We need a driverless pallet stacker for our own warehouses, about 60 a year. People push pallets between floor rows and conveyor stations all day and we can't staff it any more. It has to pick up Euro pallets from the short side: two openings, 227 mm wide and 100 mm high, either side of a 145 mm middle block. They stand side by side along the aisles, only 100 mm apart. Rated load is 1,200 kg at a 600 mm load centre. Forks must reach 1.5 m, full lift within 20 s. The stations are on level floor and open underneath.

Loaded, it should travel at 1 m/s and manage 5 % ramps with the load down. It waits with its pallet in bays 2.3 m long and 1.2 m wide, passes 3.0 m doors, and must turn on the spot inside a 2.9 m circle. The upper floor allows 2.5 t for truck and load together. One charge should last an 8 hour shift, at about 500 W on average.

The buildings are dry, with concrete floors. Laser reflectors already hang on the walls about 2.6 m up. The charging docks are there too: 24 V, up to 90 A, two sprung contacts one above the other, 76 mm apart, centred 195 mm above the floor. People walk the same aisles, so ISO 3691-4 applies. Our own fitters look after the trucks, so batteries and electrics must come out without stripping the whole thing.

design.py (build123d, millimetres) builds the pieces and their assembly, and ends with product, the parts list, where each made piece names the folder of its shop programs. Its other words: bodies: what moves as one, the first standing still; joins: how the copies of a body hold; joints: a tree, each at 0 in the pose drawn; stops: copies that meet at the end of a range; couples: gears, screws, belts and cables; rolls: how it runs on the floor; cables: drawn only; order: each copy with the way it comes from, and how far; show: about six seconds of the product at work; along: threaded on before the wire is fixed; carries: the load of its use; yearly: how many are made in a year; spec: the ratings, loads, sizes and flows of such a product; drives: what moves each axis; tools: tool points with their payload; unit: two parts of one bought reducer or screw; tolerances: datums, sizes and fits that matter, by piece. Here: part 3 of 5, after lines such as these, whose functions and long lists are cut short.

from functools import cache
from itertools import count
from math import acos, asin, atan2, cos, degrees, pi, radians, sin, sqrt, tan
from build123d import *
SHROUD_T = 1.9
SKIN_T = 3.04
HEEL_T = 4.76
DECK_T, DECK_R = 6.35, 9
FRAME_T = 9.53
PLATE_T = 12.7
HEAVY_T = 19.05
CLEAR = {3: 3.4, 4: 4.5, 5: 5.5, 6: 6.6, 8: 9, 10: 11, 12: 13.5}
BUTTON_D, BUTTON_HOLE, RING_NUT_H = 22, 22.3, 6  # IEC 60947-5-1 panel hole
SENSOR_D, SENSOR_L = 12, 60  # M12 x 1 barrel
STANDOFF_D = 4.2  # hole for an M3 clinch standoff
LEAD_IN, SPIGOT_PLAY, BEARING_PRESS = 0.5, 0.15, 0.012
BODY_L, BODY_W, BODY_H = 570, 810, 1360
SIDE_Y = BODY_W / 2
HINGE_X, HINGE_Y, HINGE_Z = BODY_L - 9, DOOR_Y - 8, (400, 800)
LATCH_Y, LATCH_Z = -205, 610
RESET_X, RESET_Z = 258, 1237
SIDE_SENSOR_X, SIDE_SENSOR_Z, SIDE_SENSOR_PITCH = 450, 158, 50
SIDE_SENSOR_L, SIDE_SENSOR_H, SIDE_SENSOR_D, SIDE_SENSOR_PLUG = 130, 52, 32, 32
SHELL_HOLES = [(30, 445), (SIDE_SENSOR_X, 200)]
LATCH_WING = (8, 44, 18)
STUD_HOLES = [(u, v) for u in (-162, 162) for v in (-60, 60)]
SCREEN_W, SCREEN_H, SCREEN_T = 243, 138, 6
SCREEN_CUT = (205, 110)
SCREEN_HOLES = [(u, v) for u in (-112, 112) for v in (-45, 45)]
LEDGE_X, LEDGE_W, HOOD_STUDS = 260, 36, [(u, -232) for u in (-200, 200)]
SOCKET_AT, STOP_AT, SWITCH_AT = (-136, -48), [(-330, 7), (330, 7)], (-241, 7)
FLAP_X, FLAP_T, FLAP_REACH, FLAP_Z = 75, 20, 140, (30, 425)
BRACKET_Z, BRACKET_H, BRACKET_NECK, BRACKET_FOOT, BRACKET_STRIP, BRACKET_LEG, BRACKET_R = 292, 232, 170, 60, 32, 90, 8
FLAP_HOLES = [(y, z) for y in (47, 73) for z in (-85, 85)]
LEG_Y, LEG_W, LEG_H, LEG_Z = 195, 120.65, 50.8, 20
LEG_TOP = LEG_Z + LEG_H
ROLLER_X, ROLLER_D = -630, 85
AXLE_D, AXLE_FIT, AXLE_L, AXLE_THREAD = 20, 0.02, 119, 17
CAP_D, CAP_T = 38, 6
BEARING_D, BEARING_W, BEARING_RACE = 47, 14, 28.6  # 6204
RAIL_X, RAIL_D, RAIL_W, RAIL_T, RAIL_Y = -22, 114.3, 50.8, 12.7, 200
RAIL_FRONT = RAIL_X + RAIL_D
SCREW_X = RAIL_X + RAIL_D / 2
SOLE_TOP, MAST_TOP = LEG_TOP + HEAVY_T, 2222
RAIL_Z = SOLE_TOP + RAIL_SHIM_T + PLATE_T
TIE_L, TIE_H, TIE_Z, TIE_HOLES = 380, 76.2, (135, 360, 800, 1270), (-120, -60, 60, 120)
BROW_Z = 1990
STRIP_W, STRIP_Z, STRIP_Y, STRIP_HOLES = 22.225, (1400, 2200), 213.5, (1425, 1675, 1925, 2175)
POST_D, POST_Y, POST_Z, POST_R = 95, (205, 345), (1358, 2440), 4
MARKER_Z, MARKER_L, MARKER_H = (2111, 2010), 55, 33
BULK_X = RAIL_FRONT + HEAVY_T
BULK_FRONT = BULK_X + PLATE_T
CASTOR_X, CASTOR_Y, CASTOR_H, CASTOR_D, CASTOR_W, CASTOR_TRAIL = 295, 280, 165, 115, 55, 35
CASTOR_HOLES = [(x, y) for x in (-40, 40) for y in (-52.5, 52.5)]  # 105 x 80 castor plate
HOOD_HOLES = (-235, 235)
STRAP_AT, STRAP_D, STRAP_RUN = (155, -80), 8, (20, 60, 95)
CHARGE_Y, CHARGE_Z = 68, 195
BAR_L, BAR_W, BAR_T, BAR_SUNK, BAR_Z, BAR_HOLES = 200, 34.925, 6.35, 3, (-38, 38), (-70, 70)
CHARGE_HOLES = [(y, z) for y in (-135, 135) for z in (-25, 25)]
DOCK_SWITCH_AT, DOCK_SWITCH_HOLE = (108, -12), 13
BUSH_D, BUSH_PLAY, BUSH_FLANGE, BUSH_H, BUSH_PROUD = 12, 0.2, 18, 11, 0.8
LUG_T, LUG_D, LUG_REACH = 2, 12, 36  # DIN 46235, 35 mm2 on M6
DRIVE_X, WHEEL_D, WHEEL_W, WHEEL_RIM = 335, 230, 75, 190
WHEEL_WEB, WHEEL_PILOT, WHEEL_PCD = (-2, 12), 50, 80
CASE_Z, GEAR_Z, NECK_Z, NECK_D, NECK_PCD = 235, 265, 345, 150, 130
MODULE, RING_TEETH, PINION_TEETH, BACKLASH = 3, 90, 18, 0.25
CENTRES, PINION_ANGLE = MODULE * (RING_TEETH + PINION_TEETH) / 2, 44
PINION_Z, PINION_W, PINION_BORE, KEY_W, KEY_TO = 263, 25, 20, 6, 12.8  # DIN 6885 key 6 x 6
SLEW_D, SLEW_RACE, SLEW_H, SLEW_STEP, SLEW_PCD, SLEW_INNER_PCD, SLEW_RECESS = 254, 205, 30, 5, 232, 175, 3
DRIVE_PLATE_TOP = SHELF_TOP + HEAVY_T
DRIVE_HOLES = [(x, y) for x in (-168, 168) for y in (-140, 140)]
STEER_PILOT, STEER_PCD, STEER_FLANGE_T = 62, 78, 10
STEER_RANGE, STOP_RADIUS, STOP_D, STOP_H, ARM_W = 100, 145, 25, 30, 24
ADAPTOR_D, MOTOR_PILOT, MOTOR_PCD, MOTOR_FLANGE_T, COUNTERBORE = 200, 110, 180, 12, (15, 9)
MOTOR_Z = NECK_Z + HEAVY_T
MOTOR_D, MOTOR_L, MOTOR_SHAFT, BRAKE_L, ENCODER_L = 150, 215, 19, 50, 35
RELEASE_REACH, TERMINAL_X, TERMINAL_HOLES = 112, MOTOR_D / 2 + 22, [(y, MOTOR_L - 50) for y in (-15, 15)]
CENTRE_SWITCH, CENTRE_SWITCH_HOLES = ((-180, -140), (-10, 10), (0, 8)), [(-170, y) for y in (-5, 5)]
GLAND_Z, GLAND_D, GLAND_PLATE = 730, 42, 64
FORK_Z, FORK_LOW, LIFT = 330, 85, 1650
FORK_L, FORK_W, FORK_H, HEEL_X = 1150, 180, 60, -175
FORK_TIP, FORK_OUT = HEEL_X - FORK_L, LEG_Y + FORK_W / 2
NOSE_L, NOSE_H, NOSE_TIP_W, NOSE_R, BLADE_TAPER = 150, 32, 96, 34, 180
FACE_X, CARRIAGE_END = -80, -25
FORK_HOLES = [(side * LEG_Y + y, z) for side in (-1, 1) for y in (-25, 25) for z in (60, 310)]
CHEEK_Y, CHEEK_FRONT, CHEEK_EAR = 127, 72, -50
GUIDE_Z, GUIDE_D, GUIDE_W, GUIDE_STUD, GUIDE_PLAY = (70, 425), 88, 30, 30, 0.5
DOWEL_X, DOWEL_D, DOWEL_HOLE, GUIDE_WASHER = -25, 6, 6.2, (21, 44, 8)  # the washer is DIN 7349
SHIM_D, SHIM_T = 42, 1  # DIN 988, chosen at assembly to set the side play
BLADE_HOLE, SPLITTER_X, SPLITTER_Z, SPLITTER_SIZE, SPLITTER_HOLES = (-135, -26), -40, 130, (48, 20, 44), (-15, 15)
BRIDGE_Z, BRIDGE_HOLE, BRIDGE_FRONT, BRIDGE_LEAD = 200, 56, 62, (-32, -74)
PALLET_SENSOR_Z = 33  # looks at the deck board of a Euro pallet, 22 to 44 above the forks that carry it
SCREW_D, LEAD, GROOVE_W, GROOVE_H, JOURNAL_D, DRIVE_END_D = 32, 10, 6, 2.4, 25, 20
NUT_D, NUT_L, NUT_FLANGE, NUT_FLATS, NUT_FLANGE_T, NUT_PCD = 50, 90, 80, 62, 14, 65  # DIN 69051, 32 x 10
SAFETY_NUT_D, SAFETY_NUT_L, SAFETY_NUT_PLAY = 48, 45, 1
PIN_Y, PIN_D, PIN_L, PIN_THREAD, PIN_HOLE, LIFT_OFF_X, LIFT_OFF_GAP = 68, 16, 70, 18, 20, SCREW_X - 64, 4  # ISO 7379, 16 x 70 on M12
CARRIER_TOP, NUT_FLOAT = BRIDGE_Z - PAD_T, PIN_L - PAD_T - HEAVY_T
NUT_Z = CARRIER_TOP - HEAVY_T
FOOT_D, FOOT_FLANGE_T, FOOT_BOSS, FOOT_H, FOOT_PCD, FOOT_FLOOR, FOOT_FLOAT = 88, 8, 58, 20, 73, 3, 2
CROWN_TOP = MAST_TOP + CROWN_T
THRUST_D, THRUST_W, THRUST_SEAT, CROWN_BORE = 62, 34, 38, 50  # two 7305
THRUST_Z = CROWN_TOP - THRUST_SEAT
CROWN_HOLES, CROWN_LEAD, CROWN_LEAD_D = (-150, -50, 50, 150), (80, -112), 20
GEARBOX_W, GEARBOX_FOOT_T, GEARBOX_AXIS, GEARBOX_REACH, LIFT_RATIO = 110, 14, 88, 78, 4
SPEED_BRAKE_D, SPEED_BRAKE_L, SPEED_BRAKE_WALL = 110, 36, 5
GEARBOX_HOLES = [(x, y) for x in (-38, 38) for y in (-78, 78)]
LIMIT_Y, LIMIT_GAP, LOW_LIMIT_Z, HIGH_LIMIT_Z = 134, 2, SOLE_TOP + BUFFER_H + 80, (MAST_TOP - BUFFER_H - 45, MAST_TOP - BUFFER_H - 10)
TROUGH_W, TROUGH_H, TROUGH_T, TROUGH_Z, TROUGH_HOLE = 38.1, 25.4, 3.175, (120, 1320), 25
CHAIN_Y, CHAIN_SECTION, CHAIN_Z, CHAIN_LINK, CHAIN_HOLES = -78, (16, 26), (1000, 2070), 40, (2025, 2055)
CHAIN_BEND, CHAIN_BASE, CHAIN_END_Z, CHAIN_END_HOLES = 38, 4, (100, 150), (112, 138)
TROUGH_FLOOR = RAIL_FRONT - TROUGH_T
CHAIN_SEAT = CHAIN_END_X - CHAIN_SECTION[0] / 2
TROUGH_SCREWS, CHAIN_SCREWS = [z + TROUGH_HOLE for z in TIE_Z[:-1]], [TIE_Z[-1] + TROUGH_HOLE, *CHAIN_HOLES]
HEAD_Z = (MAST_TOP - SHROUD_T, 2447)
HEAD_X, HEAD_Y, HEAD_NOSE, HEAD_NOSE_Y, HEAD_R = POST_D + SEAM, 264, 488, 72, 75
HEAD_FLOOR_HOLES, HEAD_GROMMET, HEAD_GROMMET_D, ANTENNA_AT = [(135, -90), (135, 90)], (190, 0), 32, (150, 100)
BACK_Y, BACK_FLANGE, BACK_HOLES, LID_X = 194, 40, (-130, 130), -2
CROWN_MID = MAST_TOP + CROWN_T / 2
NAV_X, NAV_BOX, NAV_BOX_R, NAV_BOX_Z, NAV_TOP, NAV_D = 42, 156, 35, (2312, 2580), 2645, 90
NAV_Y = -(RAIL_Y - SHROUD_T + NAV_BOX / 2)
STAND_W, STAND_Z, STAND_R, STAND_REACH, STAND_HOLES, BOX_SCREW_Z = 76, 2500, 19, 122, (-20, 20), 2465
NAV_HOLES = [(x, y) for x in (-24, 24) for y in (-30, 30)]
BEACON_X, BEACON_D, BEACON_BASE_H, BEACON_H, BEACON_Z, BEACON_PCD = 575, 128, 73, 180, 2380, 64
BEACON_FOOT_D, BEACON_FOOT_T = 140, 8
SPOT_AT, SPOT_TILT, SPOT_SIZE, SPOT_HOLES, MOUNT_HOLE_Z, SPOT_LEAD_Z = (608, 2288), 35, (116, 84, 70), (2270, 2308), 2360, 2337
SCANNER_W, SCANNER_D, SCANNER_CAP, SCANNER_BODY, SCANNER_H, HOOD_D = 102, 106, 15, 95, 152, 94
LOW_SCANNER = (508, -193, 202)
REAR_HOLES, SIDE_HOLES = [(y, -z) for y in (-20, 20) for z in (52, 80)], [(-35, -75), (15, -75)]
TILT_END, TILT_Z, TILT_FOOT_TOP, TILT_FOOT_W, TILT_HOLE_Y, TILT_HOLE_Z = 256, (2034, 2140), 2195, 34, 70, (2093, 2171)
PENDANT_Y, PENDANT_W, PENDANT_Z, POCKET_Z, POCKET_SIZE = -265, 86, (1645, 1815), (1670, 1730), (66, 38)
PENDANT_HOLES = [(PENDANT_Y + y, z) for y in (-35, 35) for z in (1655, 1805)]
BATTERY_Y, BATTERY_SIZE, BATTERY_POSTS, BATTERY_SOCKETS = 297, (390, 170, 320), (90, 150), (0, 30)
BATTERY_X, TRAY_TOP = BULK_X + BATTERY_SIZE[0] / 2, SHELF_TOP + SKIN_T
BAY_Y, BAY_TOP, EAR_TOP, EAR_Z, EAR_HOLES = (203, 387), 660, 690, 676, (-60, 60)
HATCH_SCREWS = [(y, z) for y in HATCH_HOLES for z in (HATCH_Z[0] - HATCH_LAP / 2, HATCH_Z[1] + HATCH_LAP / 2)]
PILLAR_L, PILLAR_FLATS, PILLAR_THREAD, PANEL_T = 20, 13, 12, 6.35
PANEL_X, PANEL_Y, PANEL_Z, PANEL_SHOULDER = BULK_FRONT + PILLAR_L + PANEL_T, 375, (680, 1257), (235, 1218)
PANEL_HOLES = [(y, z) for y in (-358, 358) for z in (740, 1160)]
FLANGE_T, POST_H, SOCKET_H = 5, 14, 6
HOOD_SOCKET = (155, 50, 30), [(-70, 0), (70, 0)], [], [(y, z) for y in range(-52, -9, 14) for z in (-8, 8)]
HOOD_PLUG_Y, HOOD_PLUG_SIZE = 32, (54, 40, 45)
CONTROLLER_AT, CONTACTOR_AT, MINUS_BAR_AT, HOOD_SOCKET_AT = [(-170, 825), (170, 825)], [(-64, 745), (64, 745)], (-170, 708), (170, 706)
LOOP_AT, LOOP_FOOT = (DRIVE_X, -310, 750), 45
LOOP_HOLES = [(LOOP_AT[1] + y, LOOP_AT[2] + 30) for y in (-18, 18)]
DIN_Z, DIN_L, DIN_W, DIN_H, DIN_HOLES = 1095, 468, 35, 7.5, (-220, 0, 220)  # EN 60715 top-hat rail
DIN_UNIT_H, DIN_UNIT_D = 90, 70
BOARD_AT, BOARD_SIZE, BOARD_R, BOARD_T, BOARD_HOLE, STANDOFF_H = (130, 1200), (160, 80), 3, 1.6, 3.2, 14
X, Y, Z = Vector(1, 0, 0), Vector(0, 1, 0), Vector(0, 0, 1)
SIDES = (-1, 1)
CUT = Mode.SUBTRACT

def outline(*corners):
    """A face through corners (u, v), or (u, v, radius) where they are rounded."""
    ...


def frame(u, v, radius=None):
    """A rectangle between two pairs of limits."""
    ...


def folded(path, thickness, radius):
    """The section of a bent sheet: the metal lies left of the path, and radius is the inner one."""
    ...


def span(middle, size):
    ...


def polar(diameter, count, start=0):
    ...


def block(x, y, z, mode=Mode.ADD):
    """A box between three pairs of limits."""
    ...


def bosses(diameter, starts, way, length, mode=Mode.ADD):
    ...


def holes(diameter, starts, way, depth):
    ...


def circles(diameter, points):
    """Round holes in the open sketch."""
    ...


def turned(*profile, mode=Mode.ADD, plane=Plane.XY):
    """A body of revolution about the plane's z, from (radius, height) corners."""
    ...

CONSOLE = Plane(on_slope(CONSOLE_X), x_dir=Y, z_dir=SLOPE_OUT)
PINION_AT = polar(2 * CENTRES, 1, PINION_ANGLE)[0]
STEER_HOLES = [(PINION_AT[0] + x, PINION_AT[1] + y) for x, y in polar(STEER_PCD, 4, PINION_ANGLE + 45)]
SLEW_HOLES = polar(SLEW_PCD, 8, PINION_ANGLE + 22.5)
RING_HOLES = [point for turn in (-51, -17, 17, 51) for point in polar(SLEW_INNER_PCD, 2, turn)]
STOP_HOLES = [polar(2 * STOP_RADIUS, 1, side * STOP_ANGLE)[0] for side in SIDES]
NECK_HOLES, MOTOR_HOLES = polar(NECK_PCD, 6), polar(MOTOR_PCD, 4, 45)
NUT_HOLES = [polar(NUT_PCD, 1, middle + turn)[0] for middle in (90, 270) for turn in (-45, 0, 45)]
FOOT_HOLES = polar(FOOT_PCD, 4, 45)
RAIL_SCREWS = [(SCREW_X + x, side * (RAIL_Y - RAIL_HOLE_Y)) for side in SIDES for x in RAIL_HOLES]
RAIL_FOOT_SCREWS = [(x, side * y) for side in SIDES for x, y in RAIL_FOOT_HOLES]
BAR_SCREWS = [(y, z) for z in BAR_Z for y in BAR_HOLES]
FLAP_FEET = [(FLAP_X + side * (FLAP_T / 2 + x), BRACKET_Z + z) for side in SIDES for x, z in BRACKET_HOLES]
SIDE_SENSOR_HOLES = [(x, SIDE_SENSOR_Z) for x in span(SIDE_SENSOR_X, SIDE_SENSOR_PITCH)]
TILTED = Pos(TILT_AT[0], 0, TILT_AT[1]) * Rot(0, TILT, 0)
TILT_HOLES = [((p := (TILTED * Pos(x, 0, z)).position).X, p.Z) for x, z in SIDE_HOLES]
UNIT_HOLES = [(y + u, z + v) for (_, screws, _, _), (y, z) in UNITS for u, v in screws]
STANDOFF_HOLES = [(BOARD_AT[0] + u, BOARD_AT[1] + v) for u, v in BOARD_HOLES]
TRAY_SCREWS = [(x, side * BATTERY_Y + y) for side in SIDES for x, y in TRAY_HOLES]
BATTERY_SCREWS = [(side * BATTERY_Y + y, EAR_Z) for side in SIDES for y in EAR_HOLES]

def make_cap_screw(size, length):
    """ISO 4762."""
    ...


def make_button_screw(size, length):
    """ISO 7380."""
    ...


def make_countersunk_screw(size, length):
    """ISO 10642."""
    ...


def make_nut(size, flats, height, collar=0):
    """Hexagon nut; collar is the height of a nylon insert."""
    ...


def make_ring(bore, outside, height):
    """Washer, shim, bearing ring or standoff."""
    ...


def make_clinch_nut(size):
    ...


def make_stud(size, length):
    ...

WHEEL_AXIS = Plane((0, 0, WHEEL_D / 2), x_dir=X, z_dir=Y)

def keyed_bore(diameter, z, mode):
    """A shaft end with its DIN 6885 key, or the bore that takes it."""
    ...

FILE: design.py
def make_slew_outer():
    with BuildPart() as ring:
        race, rim = SLEW_RACE / 2 + 0.1, (SLEW_D - SPIGOT_PLAY) / 2
        turned((race, 0), (rim, 0), (rim, SLEW_H), (race, SLEW_H), (race, 17), (race + 4.5, 12.5), (race, 8))
        holes(8, SLEW_HOLES, Z, SLEW_H)
    return ring.part


def make_slew_inner():
    with BuildPart() as ring:
        race, balls = SLEW_RACE / 2, SLEW_STEP + 12.5
        turned((NECK_D / 2, 0), (race, 0), (race, balls - 4.5), (race + 4.5, balls), (race, balls + 4.5), (race, SLEW_H), (NECK_D / 2, SLEW_H))
        holes(CLEAR[8], RING_HOLES, Z, SLEW_H)
    return ring.part


ENCODER_Z = (MOTOR_L + BRAKE_L, MOTOR_L + BRAKE_L + SPEED_BRAKE_L)  # on the traction motor, and on the lift motor


def rotor_profile(encoder, gap=0):
    corners = [(0, -4), (12.5, -4), (12.5, 35), (42, 35), (42, MOTOR_L - 35), (12.5, MOTOR_L - 35), (12.5, encoder + 15), (0, encoder + 15)]
    return [(r and r + gap, h + (gap if h > 100 else -gap)) for r, h in corners]


MOTOR_POSTS = [(MOTOR_D / 2 + 12, y, MOTOR_L - 25) for y in (-24, 0, 24)]


@cache
def make_motor_stator():
    """Flange on z = 0, three phase posts on the +x side."""
    with BuildPart() as stator:
        with BuildSketch():
            RectangleRounded(MOTOR_D, MOTOR_D, 10)
            circles(CLEAR[8], MOTOR_HOLES)
        extrude(amount=MOTOR_FLANGE_T)
        pilot = (MOTOR_PILOT - SPIGOT_PLAY) / 2
        turned((0, -4), (pilot - LEAD_IN, -4), (pilot, LEAD_IN - 4), (pilot, 0), (MOTOR_D / 2 - 2, 0), (MOTOR_D / 2 - 2, MOTOR_L, 6), (0, MOTOR_L))
        block((0, TERMINAL_X), (-38, 38), (MOTOR_L - 70, MOTOR_L - 25))
        holes(5, [(TERMINAL_X, y, z) for y, z in TERMINAL_HOLES], -X, 12)
        bosses(8, MOTOR_POSTS, Z, POST_H)
        turned(*rotor_profile(MOTOR_L, 0.3), mode=CUT)
    return stator.part


def make_motor_rotor(encoder):
    with BuildPart() as rotor:
        turned(*rotor_profile(encoder))
        keyed_bore(MOTOR_SHAFT, (-50, -4), Mode.ADD)
    return rotor.part


@cache
def make_motor_brake():
    """With a release lever that springs back."""
    with BuildPart() as brake:
        turned((12.8, 0), (63, 0), (63, 8), (52, 8), (52, 16), (63, 16), (63, BRAKE_L, 4), (12.8, BRAKE_L))
        bosses(12, [(-58, 0, 33)], -X, 16)
        bosses(10, [(0, -58, 33)], -Y, RELEASE_REACH - 58)
        bosses(20, [(0, -RELEASE_REACH, 33)], Y, 20)
    return brake.part


def make_speed_brake_drum():
    """Centrifugal brake behind the lift's holding brake. It grips from 3100 rpm and holds the rated load's 5.3 N m at 3600, so with the holding
    brake open and no power the forks sink at 150 mm/s, and the screw turns at 900 rpm, under its whirling speed of 1150. A whole stroke puts 19 kJ
    into the drum, and warms it by 35 K."""
    with BuildPart() as drum:
        rim, wall = SPEED_BRAKE_D / 2, SPEED_BRAKE_WALL
        turned((rim - wall, 0), (rim, 0), (rim, SPEED_BRAKE_L, 3), (12.8, SPEED_BRAKE_L), (12.8, SPEED_BRAKE_L - 2 * wall), (rim - wall, SPEED_BRAKE_L - 2 * wall))
    return drum.part


def make_speed_brake_shoes():
    # A hub on the motor's shaft, with three lined weights that stand 0.5 off the drum; its key and their springs aren't drawn
    with BuildPart() as shoes:
        with BuildSketch(Plane.XY.offset(2)):
            Circle(SPEED_BRAKE_D / 2 - SPEED_BRAKE_WALL - 0.5)
            with PolarLocations(40, 3):
                Rectangle(36, 8, mode=CUT)
            Circle(12.5, mode=CUT)
        extrude(amount=SPEED_BRAKE_L - 2 * SPEED_BRAKE_WALL - 4)
    return shoes.part


@cache
def make_motor_encoder():
    with BuildPart() as encoder:
        turned((12.8, 0), (29, 0), (29, ENCODER_L, 3), (0, ENCODER_L), (0, 15.3), (12.8, 15.3))
        bosses(SENSOR_D, [(-22, side * 9, ENCODER_L / 2) for side in SIDES], -X, 20)
    return encoder.part


STEER_NOSE, STEER_L = DRIVE_PLATE_TOP - PINION_Z - PINION_W - 6, 190


def make_steering_motor():
    """Planetary gearmotor; flange on z = 0."""
    with BuildPart() as motor:
        pilot = STEER_PILOT / 2 - 0.02
        turned((0, -STEER_NOSE), (pilot - 1, -STEER_NOSE), (pilot, 1 - STEER_NOSE), (pilot, 0), (45, 0), (45, STEER_FLANGE_T), (31, STEER_FLANGE_T), (31, 85),
               (28, 85), (28, 92), (32, 92), (32, STEER_L, 3), (0, STEER_L))
        holes(CLEAR[5], polar(STEER_PCD, 4, 45), Z, STEER_FLANGE_T)
        bosses(16, [(30, 0, STEER_L - 25)], X, 16)
        turned((0, -STEER_NOSE), (13.1, -STEER_NOSE), (13.1, -10.1), (20.1, -10.1), (20.1, 20.1), (0, 20.1), mode=CUT)
    return motor.part


def make_steering_shaft():
    with BuildPart() as shaft:
        shoulder = -STEER_NOSE - 6
        turned((0, shoulder), (13, shoulder), (13, -10), (20, -10), (20, 20), (0, 20))
        keyed_bore(PINION_BORE, (shoulder - PINION_W + 1, shoulder), Mode.ADD)
        holes(6, [(0, 0, shoulder - PINION_W + 1)], Z, 16)
    return shaft.part


def make_steering_encoder():
    with BuildPart() as encoder:
        turned((0, 0), (25, 0), (25, 28, 3), (0, 28))
        bosses(SENSOR_D, [(0, side * 9, 28) for side in SIDES], Z, 12)
    return encoder.part


def make_centre_switch():
    """Flat inductive switch; the adaptor's arm stands over it when the wheel points straight ahead."""
    with BuildPart() as switch:
        block(*CENTRE_SWITCH)
        holes(CLEAR[3], CENTRE_SWITCH_HOLES, Z, CENTRE_SWITCH[2][1])
    return switch.part


# ---- Bought lift drive

SCREW_Z = SOLE_TOP + FOOT_FLOOR + FOOT_FLOAT
LOCK_Z, LOCK_H = THRUST_Z + THRUST_W, 12


def make_ball_screw():
    # Rolled screw with machined ends; each turn of its groove is a ring
    with BuildPart() as screw:
        foot, top = SCREW_Z + BEARING_W, LOCK_Z + LOCK_H + 2
        lower, upper = ((d + BEARING_PRESS) / 2 for d in (AXLE_D, JOURNAL_D))
        groove = ((0, 0), (GROOVE_H, GROOVE_W / 2), (0, GROOVE_W))
        grooves = [(SCREW_D / 2 - deep, z + up) for z in range(round(foot) + 2 * LEAD, MAST_TOP - LEAD, LEAD) for deep, up in groove]
        turned((0, SCREW_Z), (lower, SCREW_Z), (lower, foot), (13, foot), (13, foot + 10), (SCREW_D / 2, foot + 13), *grooves, (SCREW_D / 2, THRUST_Z),
               (upper, THRUST_Z), (upper, LOCK_Z - 2), (JOURNAL_D / 2, LOCK_Z - 2), (JOURNAL_D / 2, top), (0, top))
        keyed_bore(DRIVE_END_D, (top, top + 42), Mode.ADD)
    return screw.part


def nut_flange():
    """The outline that the ball nut and its safety nut share."""
    with BuildSketch() as flange:
        Circle(NUT_FLANGE / 2)
        Rectangle(NUT_FLATS, NUT_FLANGE, mode=Mode.INTERSECT)
        circles(CLEAR[8], NUT_HOLES)
    return flange.sketch


def make_ball_nut():
    """The flange's bearing face is z = 0."""
    with BuildPart() as nut:
        extrude(nut_flange(), amount=-NUT_FLANGE_T)
        bosses(NUT_D - 0.04, [(0, 0)], Z, NUT_L - NUT_FLANGE_T)
        holes(SCREW_D + 0.1, [(0, 0, -NUT_FLANGE_T)], Z, NUT_L)
    return nut.part


def make_safety_nut():
    """Its bronze thread runs clear in the screw's groove, and takes the load if the ball nut loses its balls; the drive then trips on its current."""
    with BuildPart() as nut:
        extrude(nut_flange(), amount=-NUT_FLANGE_T)
        bosses(SAFETY_NUT_D, [(0, 0)], -Z, SAFETY_NUT_L)
        holes(SCREW_D + SAFETY_NUT_PLAY, [(0, 0)], -Z, SAFETY_NUT_L)
    return nut.part


LIFT_INPUT = Plane((GEARBOX_REACH, 0, GEARBOX_AXIS), x_dir=Y, z_dir=X)


def quill_profile(gap=0):
    """Hollow output shaft of the lift gearbox, with its crown wheel."""
    corners = [(0, 12), (17, 12), (17, 62), (46, 62), (46, 73), (17, 73), (17, 130), (0, 130)]
    return [(r and r + gap, h + (gap if h > 70 else -gap)) for r, h in corners]


def input_profile(gap=0):
    """Input shaft of the lift gearbox, with its bevel pinion."""
    corners = [(0, -59), (14, -59), (14, -30), (17, -30), (17, -12), (14, -12), (14, -5), (0, -5)]
    return [(r and r + gap, h + (gap if h > -20 else -gap)) for r, h in corners]


def make_lift_case():
    """Bevel gearbox; its spigot centres it in the crown and keeps the thrust bearings down."""
    with BuildPart() as case:
        half = GEARBOX_W / 2
        with BuildSketch():
            RectangleRounded(GEARBOX_W, 190, 10)
            circles(CLEAR[10], GEARBOX_HOLES)
        extrude(amount=GEARBOX_FOOT_T)
        with BuildSketch():
            RectangleRounded(GEARBOX_W, GEARBOX_W, 14)
        extrude(amount=GEARBOX_AXIS + half)
        bosses(THRUST_D, [(0, 0)], -Z, THRUST_SEAT - THRUST_W - 0.1)
        bosses(100, [(0, 0, GEARBOX_AXIS)], X, GEARBOX_REACH)
        with BuildSketch(LIFT_INPUT):
            RectangleRounded(MOTOR_D, MOTOR_D, 10)
            circles(8, MOTOR_HOLES)
        extrude(amount=-16)
        holes(MOTOR_PILOT, [LIFT_INPUT.origin], -X, 5)
        holes(52, [(0, 0, -THRUST_SEAT)], Z, THRUST_SEAT + 10)
        holes(30, [(0, 0)], Z, 12)
        turned(*quill_profile(0.1), mode=CUT)
        turned(*input_profile(0.1), mode=CUT, plane=LIFT_INPUT)
        block((20, 46), (-6, 6), (68, 78), CUT)
    return case.part


def make_lift_quill():
    with BuildPart() as quill:
        turned(*quill_profile())
        keyed_bore(DRIVE_END_D, (12, 56), CUT)
    return quill.part


def make_lift_input():
    with BuildPart() as shaft:
        turned(*input_profile())
        keyed_bore(MOTOR_SHAFT, (-52, -5), CUT)
    return shaft.part


GUIDE_REACH = RAIL_Y - RAIL_T - GUIDE_PLAY - CHEEK_Y - HEAVY_T - SHIM_T


def make_guide_stud():
    """Stud of a combined roller; its end carries the side roller that runs on the rail's web, and its dowel keeps that roller upright."""
    with BuildPart() as stud:
        turned((0, -HEAVY_T - 36), (10, -HEAVY_T - 36), (10, 1 - HEAVY_T), (GUIDE_STUD / 2, 1 - HEAVY_T), (GUIDE_STUD / 2, 0), (30, 0), (30, 6), (25, 6),
               (25, 6 + GUIDE_W - 4), (30, 6 + GUIDE_W - 4), (30, 6 + GUIDE_W), (0, 6 + GUIDE_W))
        bosses(26, [(-9, 0, GUIDE_REACH - 13)], X, 18)
        bosses(DOWEL_D, [(DOWEL_X, 0)], -Z, 10)
    return stud.part


def make_guide_roller():
    with BuildPart() as roller:
        turned((25.05, 6.1), (GUIDE_D / 2, 6.1, 3), (GUIDE_D / 2, 6 + GUIDE_W, 3), (30.1, 6 + GUIDE_W), (30.1, 1.9 + GUIDE_W), (25.05, 1.9 + GUIDE_W))
    return roller.part


def chain_run(base, z, screws):
    """A straight run with its base toward +x or -x and the cable's way inside; the screws go in before the cables."""
    deep, wide = CHAIN_SECTION
    block(span(0, deep), span(0, wide), z)
    block((base * (1.5 - deep / 2), base), span(0, wide - 10), z, CUT)
    holes(CLEAR[5], [(base * deep / 2, 0, height) for height in screws], -base * X, CHAIN_BASE)
    holes(11, [(base * (deep / 2 - CHAIN_BASE), 0, height) for height in screws], -base * X, deep)


def make_energy_chain():
    # Only the run that hangs straight at every height is solid; the bight below it is a round lead among the cables
    with BuildPart() as chain:
        block((0, CHAIN_SECTION[0] / 2 + TROUGH_T), span(0, CHAIN_SECTION[1]), (CHAIN_HOLES[0] - 15, CHAIN_Z[1]))
        holes(CLEAR[5], [(0, 0, z) for z in CHAIN_HOLES], X, CHAIN_SECTION[0])
        chain_run(1, CHAIN_Z, CHAIN_SCREWS)
        with Locations(*[(0, side * CHAIN_SECTION[1] / 2, z) for side in SIDES for z in range(CHAIN_Z[0] + CHAIN_LINK, BROW_Z, CHAIN_LINK)]):
            Box(CHAIN_SECTION[0], 8, 8, mode=CUT)
    return chain.part


def make_chain_end():
    with BuildPart() as end:
        chain_run(-1, CHAIN_END_Z, CHAIN_END_HOLES)
    return end.part


# ---- Bought sensors, lamps and controls

@cache
def make_barrel_sensor():
    """M12 sensor; it looks along -z from z = 0."""
    with BuildPart() as sensor:
        turned((0, 0), (SENSOR_D / 2, 0), (SENSOR_D / 2, SENSOR_L), (4, SENSOR_L), (4, SENSOR_L + 8), (0, SENSOR_L + 8))
    return sensor.part


def make_antenna():
    with BuildPart() as antenna:
        turned((0, -18), (BUTTON_D / 2, -18), (BUTTON_D / 2, 0), (24, 0), (22, 14, 6), (0, 14))
    return antenna.part


def make_splitter():
    """Joins the three fork sensors to one cable."""
    with BuildPart() as splitter:
        long, deep, high = SPLITTER_SIZE
        with BuildSketch(Plane.XZ):
            RectangleRounded(long, high, 4)
            circles(CLEAR[5], [(0, z) for z in SPLITTER_HOLES])
        extrude(amount=-deep)
    return splitter.part


def scanner_plan():
    return outline((-SCANNER_D / 2, -SCANNER_W / 2, 4), (SCANNER_D / 2, -SCANNER_W / 2, 30), (SCANNER_D / 2, SCANNER_W / 2, 30),
                   (-SCANNER_D / 2, SCANNER_W / 2, 4))


def make_scanner_body():
    """With the recess of its display in front."""
    with BuildPart() as body:
        with BuildSketch(Plane.XY.offset(-SCANNER_CAP)):
            add(scanner_plan())
        extrude(amount=SCANNER_CAP - SCANNER_BODY)
        with BuildSketch(Plane.YZ.offset(SCANNER_D / 2)):
            add(frame(span(0, 34), (8 - SCANNER_BODY, 40 - SCANNER_BODY), 3))
        extrude(amount=-1, mode=CUT)
        holes(5, [(-SCANNER_D / 2, y, z) for y, z in REAR_HOLES], X, 9)
        for side in SIDES:
            holes(5, [(x, side * SCANNER_W / 2, z) for x, z in SIDE_HOLES], -side * Y, 9)
    return body.part


def make_scanner_plug():
    with BuildPart() as plug:
        with BuildSketch():
            add(scanner_plan())
        extrude(amount=-SCANNER_CAP)
        bosses(SENSOR_D, [(-SCANNER_D / 2, y, -SCANNER_CAP / 2) for y in (-8, 8)], -X, 10)
    return plug.part


def make_scanner_window():
    with BuildPart() as window:
        turned((0, -SCANNER_BODY), (34, -SCANNER_BODY), (HOOD_D / 2 - 2, 8 - SCANNER_H), (HOOD_D / 2, 8 - SCANNER_H), (HOOD_D / 2, -SCANNER_H, 3),
               (0, -SCANNER_H))
    return window.part


NAV_BODY_H = NAV_BOX_Z[1] - STAND_Z - 6


def make_navigation_scanner():
    with BuildPart() as scanner:
        with BuildSketch():
            RectangleRounded(105, 102, 14)
        extrude(amount=NAV_BODY_H)
        holes(5, NAV_HOLES, Z, 9)
    return scanner.part


def make_navigation_window():
    with BuildPart() as window:
        high = NAV_TOP - STAND_Z
        turned((0, NAV_BODY_H), (NAV_D / 2, NAV_BODY_H), (NAV_D / 2, NAV_BODY_H + 18), (NAV_D / 2 - 3, high, 7), (0, high))
    return window.part


def make_side_sensor():
    """Looks along +y."""
    with BuildPart() as sensor:
        half = SIDE_SENSOR_L / 2
        block((-half, half), (0, 5), span(0, SIDE_SENSOR_H))
        with BuildSketch():
            add(outline((3 - half, 5), (half - 3, 5), (half - 3, 14), (half - 28, SIDE_SENSOR_D, 4), (28 - half, SIDE_SENSOR_D, 4), (3 - half, 14)))
        extrude(amount=SIDE_SENSOR_H / 2 - 5, both=True)
        bosses(SENSOR_D, [(0, 0, 0)], -Y, SIDE_SENSOR_PLUG)
        holes(CLEAR[5], [(x, 0, 0) for x in span(0, SIDE_SENSOR_PITCH)], Y, SIDE_SENSOR_D)
        holes(10.5, [(x, SIDE_SENSOR_D, 0) for x in span(0, SIDE_SENSOR_PITCH)], -Y, 4)
    return sensor.part


BEACON_HOLES = [(x, y, BEACON_FOOT_T) for x, y in polar(BEACON_PCD, 4, 45)]


def make_beacon_foot():
    with BuildPart() as foot:
        turned((0, 0), (BEACON_FOOT_D / 2, 0), (BEACON_FOOT_D / 2, BEACON_FOOT_T, 2), (0, BEACON_FOOT_T))
        holes(CLEAR[5], BEACON_HOLES, -Z, BEACON_FOOT_T)
    return foot.part


def make_beacon_base():
    with BuildPart() as base:
        turned((0, BEACON_FOOT_T), (BEACON_D / 2, BEACON_FOOT_T), (BEACON_D / 2, BEACON_BASE_H, 4), (0, BEACON_BASE_H))
        holes(5, BEACON_HOLES, Z, 15)
    return base.part


def make_beacon_dome():
    with BuildPart() as dome:
        turned((0, BEACON_H - 3), (45, BEACON_H - 3, 14), (53, BEACON_BASE_H), (56, BEACON_BASE_H), (48, BEACON_H, 17), (0, BEACON_H))
    return dome.part


def make_beacon_lamp():
    with BuildPart() as lamp:
        turned((0, BEACON_BASE_H), (30, BEACON_BASE_H), (12, BEACON_BASE_H + 25), (22, BEACON_BASE_H + 55, 12), (12, BEACON_H - 25), (0, BEACON_H - 25))
    return lamp.part


SPOT = Plane((SPOT_AT[0], 0, SPOT_AT[1]), x_dir=Y, z_dir=(cos(radians(SPOT_TILT)), 0, -sin(radians(SPOT_TILT))))
SPOT_FOOT = HEAD_NOSE + SKIN_T


def make_spot_lamp():
    """Oval housing with a raised bezel, on its own foot."""
    with BuildPart() as lamp:
        wide, high, deep = SPOT_SIZE
        with BuildSketch(SPOT):
            SlotOverall(wide, high)
        extrude(amount=-deep)
        fillet(lamp.faces().sort_by(Axis(SPOT.origin, SPOT.z_dir))[0].edges(), 16)
        with BuildSketch(SPOT):
            SlotOverall(wide, high)
            SlotOverall(wide - 10, high - 10, mode=CUT)
        extrude(amount=4)
        with BuildSketch(Plane.XZ):
            add(outline((SPOT_FOOT, SPOT_HOLES[0] - 10), (SPOT_FOOT + 18, SPOT_HOLES[0] - 10), (SPOT_FOOT + 62, SPOT_HOLES[1] - 14),
                        (SPOT_FOOT + 62, SPOT_HOLES[1] + 18), (SPOT_FOOT, SPOT_HOLES[1] + 10)))
        extrude(amount=20, both=True)
        holes(6, [(SPOT_FOOT, 0, z) for z in SPOT_HOLES], X, 12)
    return lamp.part


def make_spot_lens():
    with BuildPart() as lens:
        turned((0, 0), (24, 0), (24, 2), (14, 6, 20), (0, 6))
    return lens.part


@cache
def make_marker_lamp():
    with BuildPart() as lamp:
        with BuildSketch():
            Ellipse(MARKER_L / 2, MARKER_H / 2)
        with BuildSketch(Plane.XY.offset(9)):
            Ellipse(MARKER_L / 2 - 3, MARKER_H / 2 - 2.5)
        with BuildSketch(Plane.XY.offset(16)):
            Ellipse(MARKER_L / 2 - 13, MARKER_H / 2 - 10)
        loft()
        bosses(BUTTON_D, [(0, 0)], -Z, 14)
    return lamp.part


def make_stop_base():
    with BuildPart() as base:
        turned((0, -45), (BUTTON_D / 2, -45), (BUTTON_D / 2, 0), (29, 0), (29, 2), (16, 3), (15, 16), (0, 16))
    return base.part


def make_stop_head():
    with BuildPart() as head:
        turned((0, 16), (12, 16), (12, 22), (20, 24), (20, 36, 7), (0, 39))
    return head.part


def make_push_button():
    with BuildPart() as button:
        turned((0, -32), (BUTTON_D / 2, -32), (BUTTON_D / 2, 0), (13, 0), (11, 2.5), (8.5, 2.5), (8.5, 1), (7.5, 1), (7.5, 2.5), (0, 2.5))
    return button.part


def make_pendant_socket():
    with BuildPart() as socket:
        turned((0, -22), (BUTTON_D / 2, -22), (BUTTON_D / 2, 0), (13, 0), (13, 4), (11, 4), (11, 26), (8, 36), (0, 36))
    return socket.part


DISPLAY = (28, 146, 112)


def make_touch_panel():
    with BuildPart() as panel:
        with BuildSketch():
            RectangleRounded(SCREEN_W, SCREEN_H, 5)
        extrude(amount=SCREEN_T)
        with BuildSketch():
            RectangleRounded(SCREEN_CUT[0] - 2, SCREEN_CUT[1] - 2, 4)
        extrude(amount=-40)
        block(span(DISPLAY[0], DISPLAY[1]), span(0, DISPLAY[2]), (SCREEN_T - 2, SCREEN_T), CUT)
        bosses(22, [(-80, v, SCREEN_T) for v in (-42, -14, 14)], Z, 4)
        bosses(24, [(-80, 44, SCREEN_T)], Z, 5)
        holes(5, SCREEN_HOLES, Z, SCREEN_T - 0.5)
    return panel.part


def make_touch_glass():
    with BuildPart() as glass:
        block(span(DISPLAY[0], DISPLAY[1]), span(0, DISPLAY[2]), (SCREEN_T - 2, SCREEN_T - 0.5))
    return glass.part


def make_pendant():
    """Hangs by its shoulders on the pocket's rim, at z = 0. Its display leans forward, its mode switch stands out at the side, and its
    enabling switch in front, between the pocket's halves."""
    with BuildPart() as pendant:
        half, deep, high = POCKET_SIZE[0] / 2 - 2, POCKET_SIZE[1] - 2, PENDANT_Z[1] - POCKET_Z[1]
        with BuildSketch(Plane.XZ):
            add(outline((4, 0), (deep, 0), (deep, 35), (54, high - 12, 6), (48, high, 5), (4, high, 3)))
        extrude(amount=half + 6, both=True)
        with BuildSketch():
            add(frame((4, deep), (-half, half), 6))
        extrude(amount=-70)
        with BuildSketch(Plane.YZ.offset(20)):
            add(frame(span(0, PENDANT_W), (0, high + 1)))
            add(frame(span(0, 2 * half + 11), (-1, high - 0.5)), mode=CUT)
        extrude(amount=1, mode=CUT)
        bosses(8, [(deep, 0, -18)], X, 22)
        bosses(18, [(20, 0, -70)], -Z, 22)
        bosses(18, [(26, half + 6, high - 25)], Y, 26)
        with BuildSketch(Plane((deep, 0, 35), x_dir=Y, z_dir=Vector(high - 47, 0, deep - 54))):
            add(frame(span(0, 58), (9, 33), 2))
        extrude(amount=-1, mode=CUT)
    return pendant.part


def make_pendant_keys():
    with BuildPart() as keys:
        deep = POCKET_SIZE[1] - 2
        block((deep, deep + 1), (-31, 31), (5, 33))
        bosses(8, [(deep, y, 23) for y in range(-24, 25, 12)], X, 3)
    return keys.part


def make_reflector():
    with BuildPart() as reflector:
        with BuildSketch(Plane.YZ):
            RectangleRounded(60, 36, 4)
        extrude(amount=1.5)
    return reflector.part


def make_hinge_post():
    """Shell's half of a concealed hinge: it reaches round the door's edge, with the pin on z."""
    with BuildPart() as post:
        skin = BODY_L - SKIN_T - HINGE_X
        with BuildSketch():
            add(outline((0, -3.5), (0, 3.5), (-13, 3.5), (-13, 16), (skin, 16), (skin, 40), (-3, 40), (-20, 22), (-20, -3.5)))
            Circle(5.5)
        extrude(amount=-20)
        turned((0, 0), (3.5, 0), (3.5, 20.2), (5.5, 20.2), (5.5, 22), (0, 22))
    return post.part


def make_hinge_leaf():
    with BuildPart() as leaf:
        skin = BODY_L - SKIN_T - HINGE_X
        with BuildSketch(Plane.XY.offset(0.05)):
            Circle(5.5)
            add(frame((0, skin), (-45, 0)))
            Circle(3.55, mode=CUT)
        extrude(amount=20)
    return leaf.part


def make_latch_housing():
    """Quarter-turn latch with a key lock; the door's face is z = 0."""
    with BuildPart() as housing:
        with BuildSketch():
            add(frame((-16, 16), (-58, 22), 6))
        extrude(amount=4)
        bosses(BUTTON_D, [(0, 0)], -Z, 22)
        bosses(16, [(0, -46, 4)], Z, 1)
        block(span(0, 2), span(-46, 8), (1, 5), CUT)
        holes(10.1, [(0, 0, -22)], Z, 26)
        holes(20, [(0, 0, 1)], Z, 3)
    return housing.part


def make_latch_cam():
    """Its wing is turned by hand, and pulls the door open."""
    with BuildPart() as cam:
        turned((0, -26), (9, -26), (9, -22.1), (5, -22.1), (5, 1.1), (9.5, 1.1), (9.5, 4), (0, 4))
        thick, long, high = LATCH_WING
        with BuildSketch(Plane.YZ):
            add(outline((-7, 4), (7, 4), (9, 4 + high, 4), (9 - long, 4 + high, 4), (9 - long, 8, 3), (-7, 8)))
        extrude(amount=thick / 2, both=True)
    return cam.part


def make_latch_tongue():
    """Cranked to bear behind the door stop."""
    with BuildPart() as tongue:
        with BuildSketch(Plane.XZ):
            add(folded([(-55, -2 * SKIN_T - 3), (-38, -2 * SKIN_T - 3), (-22, -29), (10, -29)], 3, 2))
        extrude(amount=9, both=True)
    return tongue.part


# ---- Bought electrics

def make_battery():
    """Rack module, with an ear and a handle at the rear, and two plug-in poles and two bus sockets on top. The front pole is plus."""
    with BuildPart() as battery:
        long, wide, high = BATTERY_SIZE
        block(span(0, long), span(0, wide), (0, high))
        fillet(battery.edges().filter_by(Axis.Y).group_by(Axis.X)[-1], 6)
        block((-long / 2, long / 2 - 12), span(0, wide + 2 * SKIN_T - 0.6), (8, 20))
        block((-long / 2 - SKIN_T, -long / 2), span(0, wide), (0, EAR_TOP - TRAY_TOP))
        holes(CLEAR[8], [(-long / 2, y, EAR_Z - TRAY_TOP) for y in EAR_HOLES], -X, SKIN_T)
        with BuildSketch(Plane.XY.offset(high / 2)):
            add(folded([(-long / 2, 65), (-long / 2 - 50, 65), (-long / 2 - 50, -65), (-long / 2, -65)], 10, 8))
        extrude(amount=8, both=True)
        bosses(20, [(x, 0, high) for x in BATTERY_POSTS], Z, POST_H)
        bosses(SENSOR_D, [(x, 0, high) for x in BATTERY_SOCKETS], Z, SOCKET_H)
    return battery.part


def make_panel_unit(unit, fins=0):
    """A housing on a flange, with terminal posts and sockets on its face."""
    (wide, high, deep), screws, posts, sockets = unit
    with BuildPart() as housing:
        with BuildSketch():
            RectangleRounded(wide, high, 4)
            circles(CLEAR[5], screws)
        extrude(amount=FLANGE_T)
        upright = max(abs(v) for _, v in screws) > high / 2 - 12
        body = (wide - 2, high - 36) if upright else (wide - 32, high - 2)
        with BuildSketch():
            RectangleRounded(*body, 5)
        extrude(amount=deep)
        if posts:
            bosses(14, [(u, v, deep) for u, v in posts], Z, POST_H)
        if fins:
            with Locations((-10, 0, deep)):
                with GridLocations(10, 0, fins, 1):
                    Box(5, body[1] - 20, 16, mode=CUT)
        if sockets:
            bosses(SENSOR_D, [(u, v, deep) for u, v in sockets], Z, SOCKET_H)
    return housing.part


def make_hood_plug():
    """Gathers the hood's eight leads; the lever on its side locks it."""
    with BuildPart() as plug:
        wide, high, deep = HOOD_PLUG_SIZE
        with BuildSketch():
            RectangleRounded(wide, high, 6)
        extrude(amount=deep)
        block((wide / 2, wide / 2 + 4), span(0, 20), (2, 30))
    return plug.part


def make_din_rail():
    with BuildPart() as rail:
        with BuildSketch(Plane.YZ):
            add(folded([(-DIN_W / 2, DIN_H - 1), (-13.5, DIN_H - 1), (-13.5, 0), (13.5, 0), (13.5, DIN_H - 1), (DIN_W / 2, DIN_H - 1)], 1, 0.5))
        extrude(amount=DIN_L / 2, both=True)
        holes(CLEAR[5], [(u, 0) for u in DIN_HOLES], Z, 1)
    return rail.part


def din_plugs(wide):
    columns = int(wide // 17) + 1
    return [(15 * (k - (columns - 1) / 2), v) for k in range(columns) for v in (-18, 0, 18)]


def make_din_unit(wide):
    """A module with a foot that clips round the rail, and keyed plugs on its face."""
    with BuildPart() as module:
        with BuildSketch(Plane.YZ):
            half = DIN_UNIT_H / 2
            add(outline((-half, 2), (half, 2), (half, 50), (half - 16, 50), (half - 16, DIN_UNIT_D), (16 - half, DIN_UNIT_D), (16 - half, 50), (-half, 50)))
            add(frame(span(0, DIN_W), (DIN_H - 1, DIN_H)), mode=CUT)
            add(frame(span(0, DIN_W - 1.2), (0, DIN_H)), mode=CUT)
        extrude(amount=wide / 2, both=True)
        with Locations(*[(u, v, DIN_UNIT_D + SOCKET_H / 2) for u, v in din_plugs(wide)]):
            Box(10, 12, SOCKET_H)
    return module.part


# ---- Where the copies go

def at(point, out):
    """A place whose z points along out: the way that a screw's head faces."""
    return Plane(point, z_dir=out).location


def both_sides(x, y, z):
    return [Pos(x, side * y, z) for side in SIDES]


def on_panel(y, z, lift=0):
    return Plane((PANEL_X + lift, y, z), x_dir=Y, z_dir=X).location


def on_console(u, v, lift=0):
    return CONSOLE.location * Pos(u, v, lift)


FLIP = Rot(180, 0, 0)
turned_over = lambda z: [Pos(0, 0, z) * turn for turn in (FLIP, Location())]
ROLLERS = [at((ROLLER_X, side * LEG_Y, ROLLER_D / 2), Y) for side in SIDES]
along_rollers = lambda distance: [roller * turn * Pos(0, 0, distance) for roller in ROLLERS for turn in (FLIP, Location())]
CASTORS = both_sides(CASTOR_X, CASTOR_Y, CASTOR_H)
CHARGER = Plane((BODY_L, CHARGE_Y, CHARGE_Z), x_dir=Y, z_dir=X).location
BAR_FACE, BUSH_END = BAR_T - BAR_SUNK, -HEAVY_T - BUSH_PROUD - BUSH_H
LUGS = [CHARGER * Pos(BAR_HOLES[1], z, BUSH_END) * FLIP for z in BAR_Z]
STRAP = Plane((*STRAP_AT, LEG_TOP), x_dir=-X, z_dir=-Z).location
DOCK_SWITCH = CHARGER * Pos(*DOCK_SWITCH_AT) * FLIP
TURRET = Pos(DRIVE_X, 0, 0)
WHEEL = TURRET * WHEEL_AXIS.location
GEARMOTOR = TURRET * Pos(*PINION_AT, DRIVE_PLATE_TOP) * Rot(0, 0, PINION_ANGLE)
MESHED = Rot(0, 0, 180 / PINION_TEETH)
SLEW_Z = GEAR_Z + HEAVY_T
GEARBOX = Pos(SCREW_X, 0, CROWN_TOP)
MOTORS = [TURRET * Pos(0, 0, MOTOR_Z), GEARBOX * LIFT_INPUT.location]
CARRIAGE = Pos(0, 0, FORK_Z)
FORKS = both_sides(0, LEG_Y, FORK_Z)
GUIDES = [Plane((SCREW_X, side * (CHEEK_Y + HEAVY_T + SHIM_T), FORK_Z + z), x_dir=X, z_dir=side * Y).location for side in SIDES for z in GUIDE_Z]
SHIMS = [guide * Pos(0, 0, -SHIM_T) for guide in GUIDES]
FORK_SENSORS = [*[at((FORK_TIP, side * LEG_Y, FORK_Z - DECK_T - NOSE_H / 2), X) for side in SIDES], at((HEEL_X, 0, FORK_Z + PALLET_SENSOR_Z), X)]
LIMITS = [at((CHEEK_FRONT + LIMIT_GAP, LIMIT_Y, z), X) for z in (LOW_LIMIT_Z, *HIGH_LIMIT_Z)]

NUT = CARRIAGE * Pos(SCREW_X, 0, NUT_Z)
PINS = [NUT * Pos(0, side * PIN_Y, HEAVY_T) for side in SIDES]
LIFT_OFF = CARRIAGE * Pos(LIFT_OFF_X, 0, CARRIER_TOP + LIFT_OFF_GAP)
GLANDS = [TURRET * Pos(0, 0, GLAND_Z), Pos(*LOOP_AT)]
SCANNERS = [Pos(*LOW_SCANNER), TILTED]
NAV, ANTENNA = Pos(NAV_X, NAV_Y, STAND_Z), Pos(*ANTENNA_AT, HEAD_Z[1])
MARKERS = [[Plane((POST_D / 2, side * POST_Y[1], z), x_dir=X, z_dir=side * Y).location for side in SIDES] for z in MARKER_Z]
BUTTONS, SWITCH = [at((RESET_X, side * SIDE_Y, RESET_Z), side * Y) for side in SIDES], on_console(*SWITCH_AT)
STOPS = [on_console(*point) for point in STOP_AT]
LATCH = Plane((BODY_L, LATCH_Y, LATCH_Z), x_dir=Y, z_dir=X).location
HINGES = [Pos(HINGE_X, HINGE_Y, z) for z in HINGE_Z]
BRACKETS = [Plane((FLAP_X + end * FLAP_T / 2, side * SIDE_Y, BRACKET_Z), x_dir=end * X, z_dir=end * side * Z).location for side in SIDES for end in SIDES]
PENDANT = Pos(POST_D + SKIN_T, PENDANT_Y, POCKET_Z[1])
BATTERIES = both_sides(BATTERY_X, BATTERY_Y, TRAY_TOP)
HOOD_PLUG = on_panel(*HOOD_SOCKET_AT, HOOD_SOCKET[0][2]) * Pos(HOOD_PLUG_Y, 0, 0)
PILLARS = [at((BULK_FRONT, y, z), X) for y, z in PANEL_HOLES]
SHELL_WASHERS = [*[at((x, side * SIDE_Y, z), side * Y) for side in SIDES for x, z in SHELL_HOLES], *[Pos(BULK_X + PLATE_T / 2, y, BODY_H) for y in HOOD_HOLES]]
WASHER_T = 3
behind = lambda places, wall: [place * Pos(0, 0, -wall) * FLIP for place in places]
HOOD_WASHERS = behind([on_console(*point) for point in HOOD_STUDS], 2 * SKIN_T)

# Fasteners: the standard's name, and the places.
# Short screws that hold a wheel, a gear, a scanner, the head, its lamp bracket or the charging plate get thread lock, as do the rail foot screws,
# the nut's pins and the earthing strap's screw.
FASTENERS = {
    "Axle screw, thread lock": ("ISO10642 M8x20", along_rollers(AXLE_L / 2 + CAP_T)),
    "Strap screw, thread lock": ("ISO7380 M6x16", [STRAP * Pos(0, 0, LUG_T)]),
    "Castor screw, thread lock": ("ISO4762 M10x25", [castor * at((x, y, -6), -Z) for castor in CASTORS for x, y in CASTOR_HOLES]),
    "Low scanner screw, thread lock": ("ISO4762 M5x16", [SCANNERS[0] * at((-SCANNER_D / 2 - FRAME_T, y, z), -X) for y, z in REAR_HOLES]),
    "Bar screw": ("ISO10642 M6x45", [CHARGER * Pos(y, z, BAR_FACE) for y, z in BAR_SCREWS]),
    "Bar nut": ("ISO7040 M6", [CHARGER * at((y, z, BUSH_END - LUG_T * (y > 0)), -Z) for y, z in BAR_SCREWS]),
    "Dock switch nut": ("ISO4035 M12x1", [DOCK_SWITCH * Pos(0, 0, HEAVY_T)]),
    "Charge plate screw, thread lock": ("ISO10642 M6x25", [CHARGER * Pos(y, z) for y, z in CHARGE_HOLES]),
    "Wheel nut": ("ISO4032 M12", [WHEEL * at((x, y, WHEEL_WEB[0]), -Z) for x, y in polar(WHEEL_PCD, 5)]),
    "Turret screw": ("ISO4762 M8x65", [TURRET * Pos(x, y, SLEW_Z + SLEW_H) for x, y in RING_HOLES]),
    "Slewing ring screw": ("ISO4762 M8x30", [TURRET * Pos(x, y, DRIVE_PLATE_TOP) for x, y in SLEW_HOLES]),
    "Adaptor screw": ("ISO4762 M8x25", [TURRET * Pos(x, y, MOTOR_Z - COUNTERBORE[1]) for x, y in NECK_HOLES]),
    "Traction motor screw": ("ISO4762 M8x25", [MOTORS[0] * Pos(x, y, MOTOR_FLANGE_T) for x, y in MOTOR_HOLES]),
    "Pinion screw, thread lock": ("ISO4762 M6x16", [TURRET * at((*PINION_AT, PINION_Z - 2), -Z)]),
    "Gearmotor screw": ("ISO4762 M5x25", [TURRET * Pos(x, y, DRIVE_PLATE_TOP + STEER_FLANGE_T) for x, y in STEER_HOLES]),
    "Stop screw": ("ISO4762 M10x45", [TURRET * Pos(x, y, DRIVE_PLATE_TOP + STOP_H) for x, y in STOP_HOLES]),
    "Drive plate bolt": ("ISO4762 M12x35", [TURRET * Pos(x, y, DRIVE_PLATE_TOP) for x, y in DRIVE_HOLES]),
    "Centre switch screw": ("ISO4762 M3x16", [TURRET * Pos(x, y, DRIVE_PLATE_TOP + CENTRE_SWITCH[2][1]) for x, y in CENTRE_SWITCH_HOLES]),
    "Lead guide screw": ("ISO4762 M5x12", [MOTORS[0] * at((TERMINAL_X + SKIN_T, y, z), X) for y, z in TERMINAL_HOLES]),
    "Lead bracket screw": ("ISO4762 M5x10", [on_panel(y, z, SKIN_T) for y, z in LOOP_HOLES]),
    "Mast bolt": ("ISO4762 M12x30", [at((BULK_FRONT, y, z), X) for z in TIE_Z for y in TIE_HOLES]),
    "Rail foot screw, thread lock": ("ISO4762 M10x25", [Pos(x, y, RAIL_Z) for x, y in RAIL_FOOT_SCREWS]),
    "Foot screw": ("ISO4762 M6x20", [Pos(SCREW_X + x, y, SOLE_TOP + FOOT_FLANGE_T) for x, y in FOOT_HOLES]),
    "Fork bolt": ("ISO4762 M12x35", [CARRIAGE * at((FACE_X - HEAVY_T, y, z), -X) for y, z in FORK_HOLES]),
    "Guide nut": ("ISO7040 M20", behind(SHIMS, HEAVY_T + GUIDE_WASHER[2])),
    "Fork sensor nut": ("ISO4035 M12x1", [sensor * Pos(0, 0, HEEL_T) for sensor in FORK_SENSORS]),
    "Splitter screw": ("ISO4762 M5x30", [CARRIAGE * at((SPLITTER_X, SPLITTER_SIZE[1] - CHEEK_Y, SPLITTER_Z + z), Y) for z in SPLITTER_HOLES]),
    "Ball nut screw": ("ISO4762 M8x45", [NUT * at((x, y, -2 * NUT_FLANGE_T), -Z) for x, y in NUT_HOLES]),
    "Lift-off switch nut": ("ISO4035 M12x1", [CARRIAGE * Pos(LIFT_OFF_X, 0, BRIDGE_Z + HEAVY_T)]),
    "Crown bolt": ("ISO4762 M10x60", [Pos(RAIL_FRONT + HEAVY_T / 2, y, CROWN_TOP) for y in CROWN_HOLES]),
    "Crown screw": ("ISO4762 M6x55", [Pos(x, y, CROWN_TOP) for x, y in RAIL_SCREWS]),
    "Gearbox bolt": ("ISO4762 M10x30", [GEARBOX * Pos(x, y, GEARBOX_FOOT_T) for x, y in GEARBOX_HOLES]),
    "Lift motor screw": ("ISO4762 M8x25", [MOTORS[1] * Pos(x, y, MOTOR_FLANGE_T) for x, y in MOTOR_HOLES]),
    "Limit switch nut": ("ISO4035 M12x1", [at((x, LIMIT_Y, z), X) for x, z in ((BULK_FRONT, LOW_LIMIT_Z), *[(BULK_X, z) for z in HIGH_LIMIT_Z])]),
    "Trough screw": ("ISO10642 M5x12", [at((TROUGH_FLOOR, CHAIN_Y, z), -X) for z in TROUGH_SCREWS]),
    "Chain screw": ("ISO7380 M5x16", [at((TROUGH_FLOOR - CHAIN_BASE, CHAIN_Y, z), -X) for z in CHAIN_SCREWS]),
    "Chain end screw": ("ISO7380 M5x10", [CARRIAGE * at((CHAIN_SEAT + CHAIN_BASE, CHAIN_Y, z), X) for z in CHAIN_END_HOLES]),
    "Tilt scanner screw, thread lock": ("ISO7380 M5x10", [at((x, side * (SCANNER_W / 2 + SKIN_T), z), side * Y) for side in SIDES for x, z in TILT_HOLES]),
    "Tilt bracket screw, thread lock": ("ISO4762 M6x16", [at((BULK_X + SKIN_T, side * TILT_HOLE_Y, z), X) for side in SIDES for z in TILT_HOLE_Z]),
    "Navigation scanner screw, thread lock": ("ISO4762 M5x16", [NAV * at((x, y, -FRAME_T), -Z) for x, y in NAV_HOLES]),
    "Stand screw, thread lock": ("ISO4762 M8x25", [at((NAV_X + x, -RAIL_Y - FRAME_T, CROWN_MID), -Y) for x in STAND_HOLES]),
    "Box screw": ("ISO7380 M6x10", [at((NAV_X + x, SHROUD_T - RAIL_Y, BOX_SCREW_Z), Y) for x in STAND_HOLES]),
    "Post screw": ("ISO7380 M6x8", [at((0, side * STRIP_Y, z), -X) for side in SIDES for z in STRIP_HOLES]),
    "Head back screw": ("ISO7380 M6x12", [at((RAIL_X - SKIN_T, y, CROWN_MID), -X) for y in BACK_HOLES]),
    "Head screw, thread lock": ("ISO7380 M6x12", [*[at((x, y, HEAD_Z[0]), -Z) for x, y in HEAD_FLOOR_HOLES], *[Pos(LID_X, y, HEAD_Z[1]) for y in BACK_HOLES]]),
    "Beacon screw": ("ISO7380 M5x25", [at((BEACON_X + x, y, BEACON_Z - SKIN_T), -Z) for x, y in polar(BEACON_PCD, 4, 45)]),
    "Lamp screw, thread lock": ("ISO7380 M6x12", [at((HEAD_NOSE - SHROUD_T, 0, z), -X) for z in (MOUNT_HOLE_Z, *SPOT_HOLES)]),
    "Clinch nut": ("CLINCH M5", [at((POST_D - SHROUD_T, y, z), -X) for y, z in PENDANT_HOLES]),
    "Head nut": ("CLINCH M6", [*[at((LID_X, y, HEAD_Z[1] - SHROUD_T - SKIN_T), -Z) for y in BACK_HOLES], at((SPOT_FOOT, 0, MOUNT_HOLE_Z), X)]),
    "Pendant screw": ("ISO7380 M5x8", [at((POST_D + SKIN_T, y, z), X) for y, z in PENDANT_HOLES]),
    "Console stud": ("STUD M5x15", [on_console(u, v) * FLIP for u, v in STUD_HOLES]),
    "Console nut": ("ISO4032 M5", behind([on_console(u, v) for u, v in STUD_HOLES], 2 * SKIN_T)),
    "Hood stud": ("STUD M6x20", [on_console(u, v) * FLIP for u, v in HOOD_STUDS]),
    "Hood nut": ("ISO7040 M6", [washer * Pos(0, 0, WASHER_T) for washer in HOOD_WASHERS]),
    "Touch panel screw": ("ISO7380 M5x8", behind([on_console(u, v) for u, v in SCREEN_HOLES], SKIN_T)),
    "Shell screw": ("ISO7380 M6x16", [washer * Pos(0, 0, WASHER_T) for washer in SHELL_WASHERS]),
    "Side sensor screw": ("ISO7380 M5x40", [at((x, side * (SIDE_Y + SIDE_SENSOR_D - 4), z), side * Y) for side in SIDES for x, z in SIDE_SENSOR_HOLES]),
    "Flap bracket screw": ("ISO7380 M8x25", [at((x, side * (SIDE_Y + DECK_T), z), side * Y) for side in SIDES for x, z in FLAP_FEET]),
    "Flap screw": ("ISO7380 M6x40", [at((FLAP_X + FLAP_T / 2 + DECK_T, side * (SIDE_Y + y), BRACKET_Z + z), X) for side in SIDES for y, z in FLAP_HOLES]),
    "Flap nut": ("ISO7040 M6", [at((FLAP_X - FLAP_T / 2 - DECK_T, side * (SIDE_Y + y), BRACKET_Z + z), -X) for side in SIDES for y, z in FLAP_HOLES]),
    "Battery screw": ("ISO4762 M8x16", [at((BULK_X - SKIN_T, y, z), -X) for y, z in BATTERY_SCREWS]),
    "Hatch screw": ("ISO7380 M6x8", [at((-SHROUD_T, side * y, z), -X) for side in SIDES for y, z in HATCH_SCREWS]),
    "Tray screw": ("ISO10642 M4x12", [Pos(x, y, TRAY_TOP) for x, y in TRAY_SCREWS]),
    "Panel screw": ("ISO4762 M8x16", [on_panel(y, z) for y, z in PANEL_HOLES]),
    "Unit screw": ("ISO4762 M5x12", [on_panel(y, z, FLANGE_T) for y, z in UNIT_HOLES]),
    "Rail screw": ("ISO7380 M5x8", [on_panel(y, DIN_Z, 1) for y in DIN_HOLES]),
    "Standoff": (f"STANDOFF M3x{STANDOFF_H}", [on_panel(y, z, -PANEL_T) for y, z in STANDOFF_HOLES]),
    "Board screw": ("ISO4762 M3x8", [on_panel(y, z, STANDOFF_H - PANEL_T + BOARD_T) for y, z in STANDOFF_HOLES]),
}
RING_NUTS = [*behind([*MARKERS[0], *MARKERS[1]], SHROUD_T), *behind([*BUTTONS, SWITCH, *STOPS, on_console(*SOCKET_AT), LATCH], SKIN_T),
             *behind([ANTENNA], SHROUD_T)]


def fasteners(name):
    """The placed copies of one kind of fastener."""
    standard, places = FASTENERS[name]
    kind, size = standard.split(" M")
    numbers = [int(n) for n in size.split("x")]
    nuts = {"ISO4032 M5": (5, 8, 4.7), "ISO4032 M12": (12, 18, 10.8), "ISO4035 M12x1": (12, 18, 6), "ISO7040 M6": (6, 10, 5.2, 1.8),
            "ISO7040 M20": (20, 30, 18, 6)}
    shape = {"ISO4762": lambda: make_cap_screw(*numbers), "ISO7380": lambda: make_button_screw(*numbers), "ISO10642": lambda: make_countersunk_screw(*numbers),
             "STANDOFF": lambda: make_ring(3, STANDOFF_D, STANDOFF_H), "STUD": lambda: make_stud(*numbers),
             "CLINCH": lambda: make_clinch_nut(*numbers)}.get(kind, lambda: make_nut(*nuts[standard]))()
    return copies(shape, places)


def copies(shape, places):
    return [place * shape for place in places]
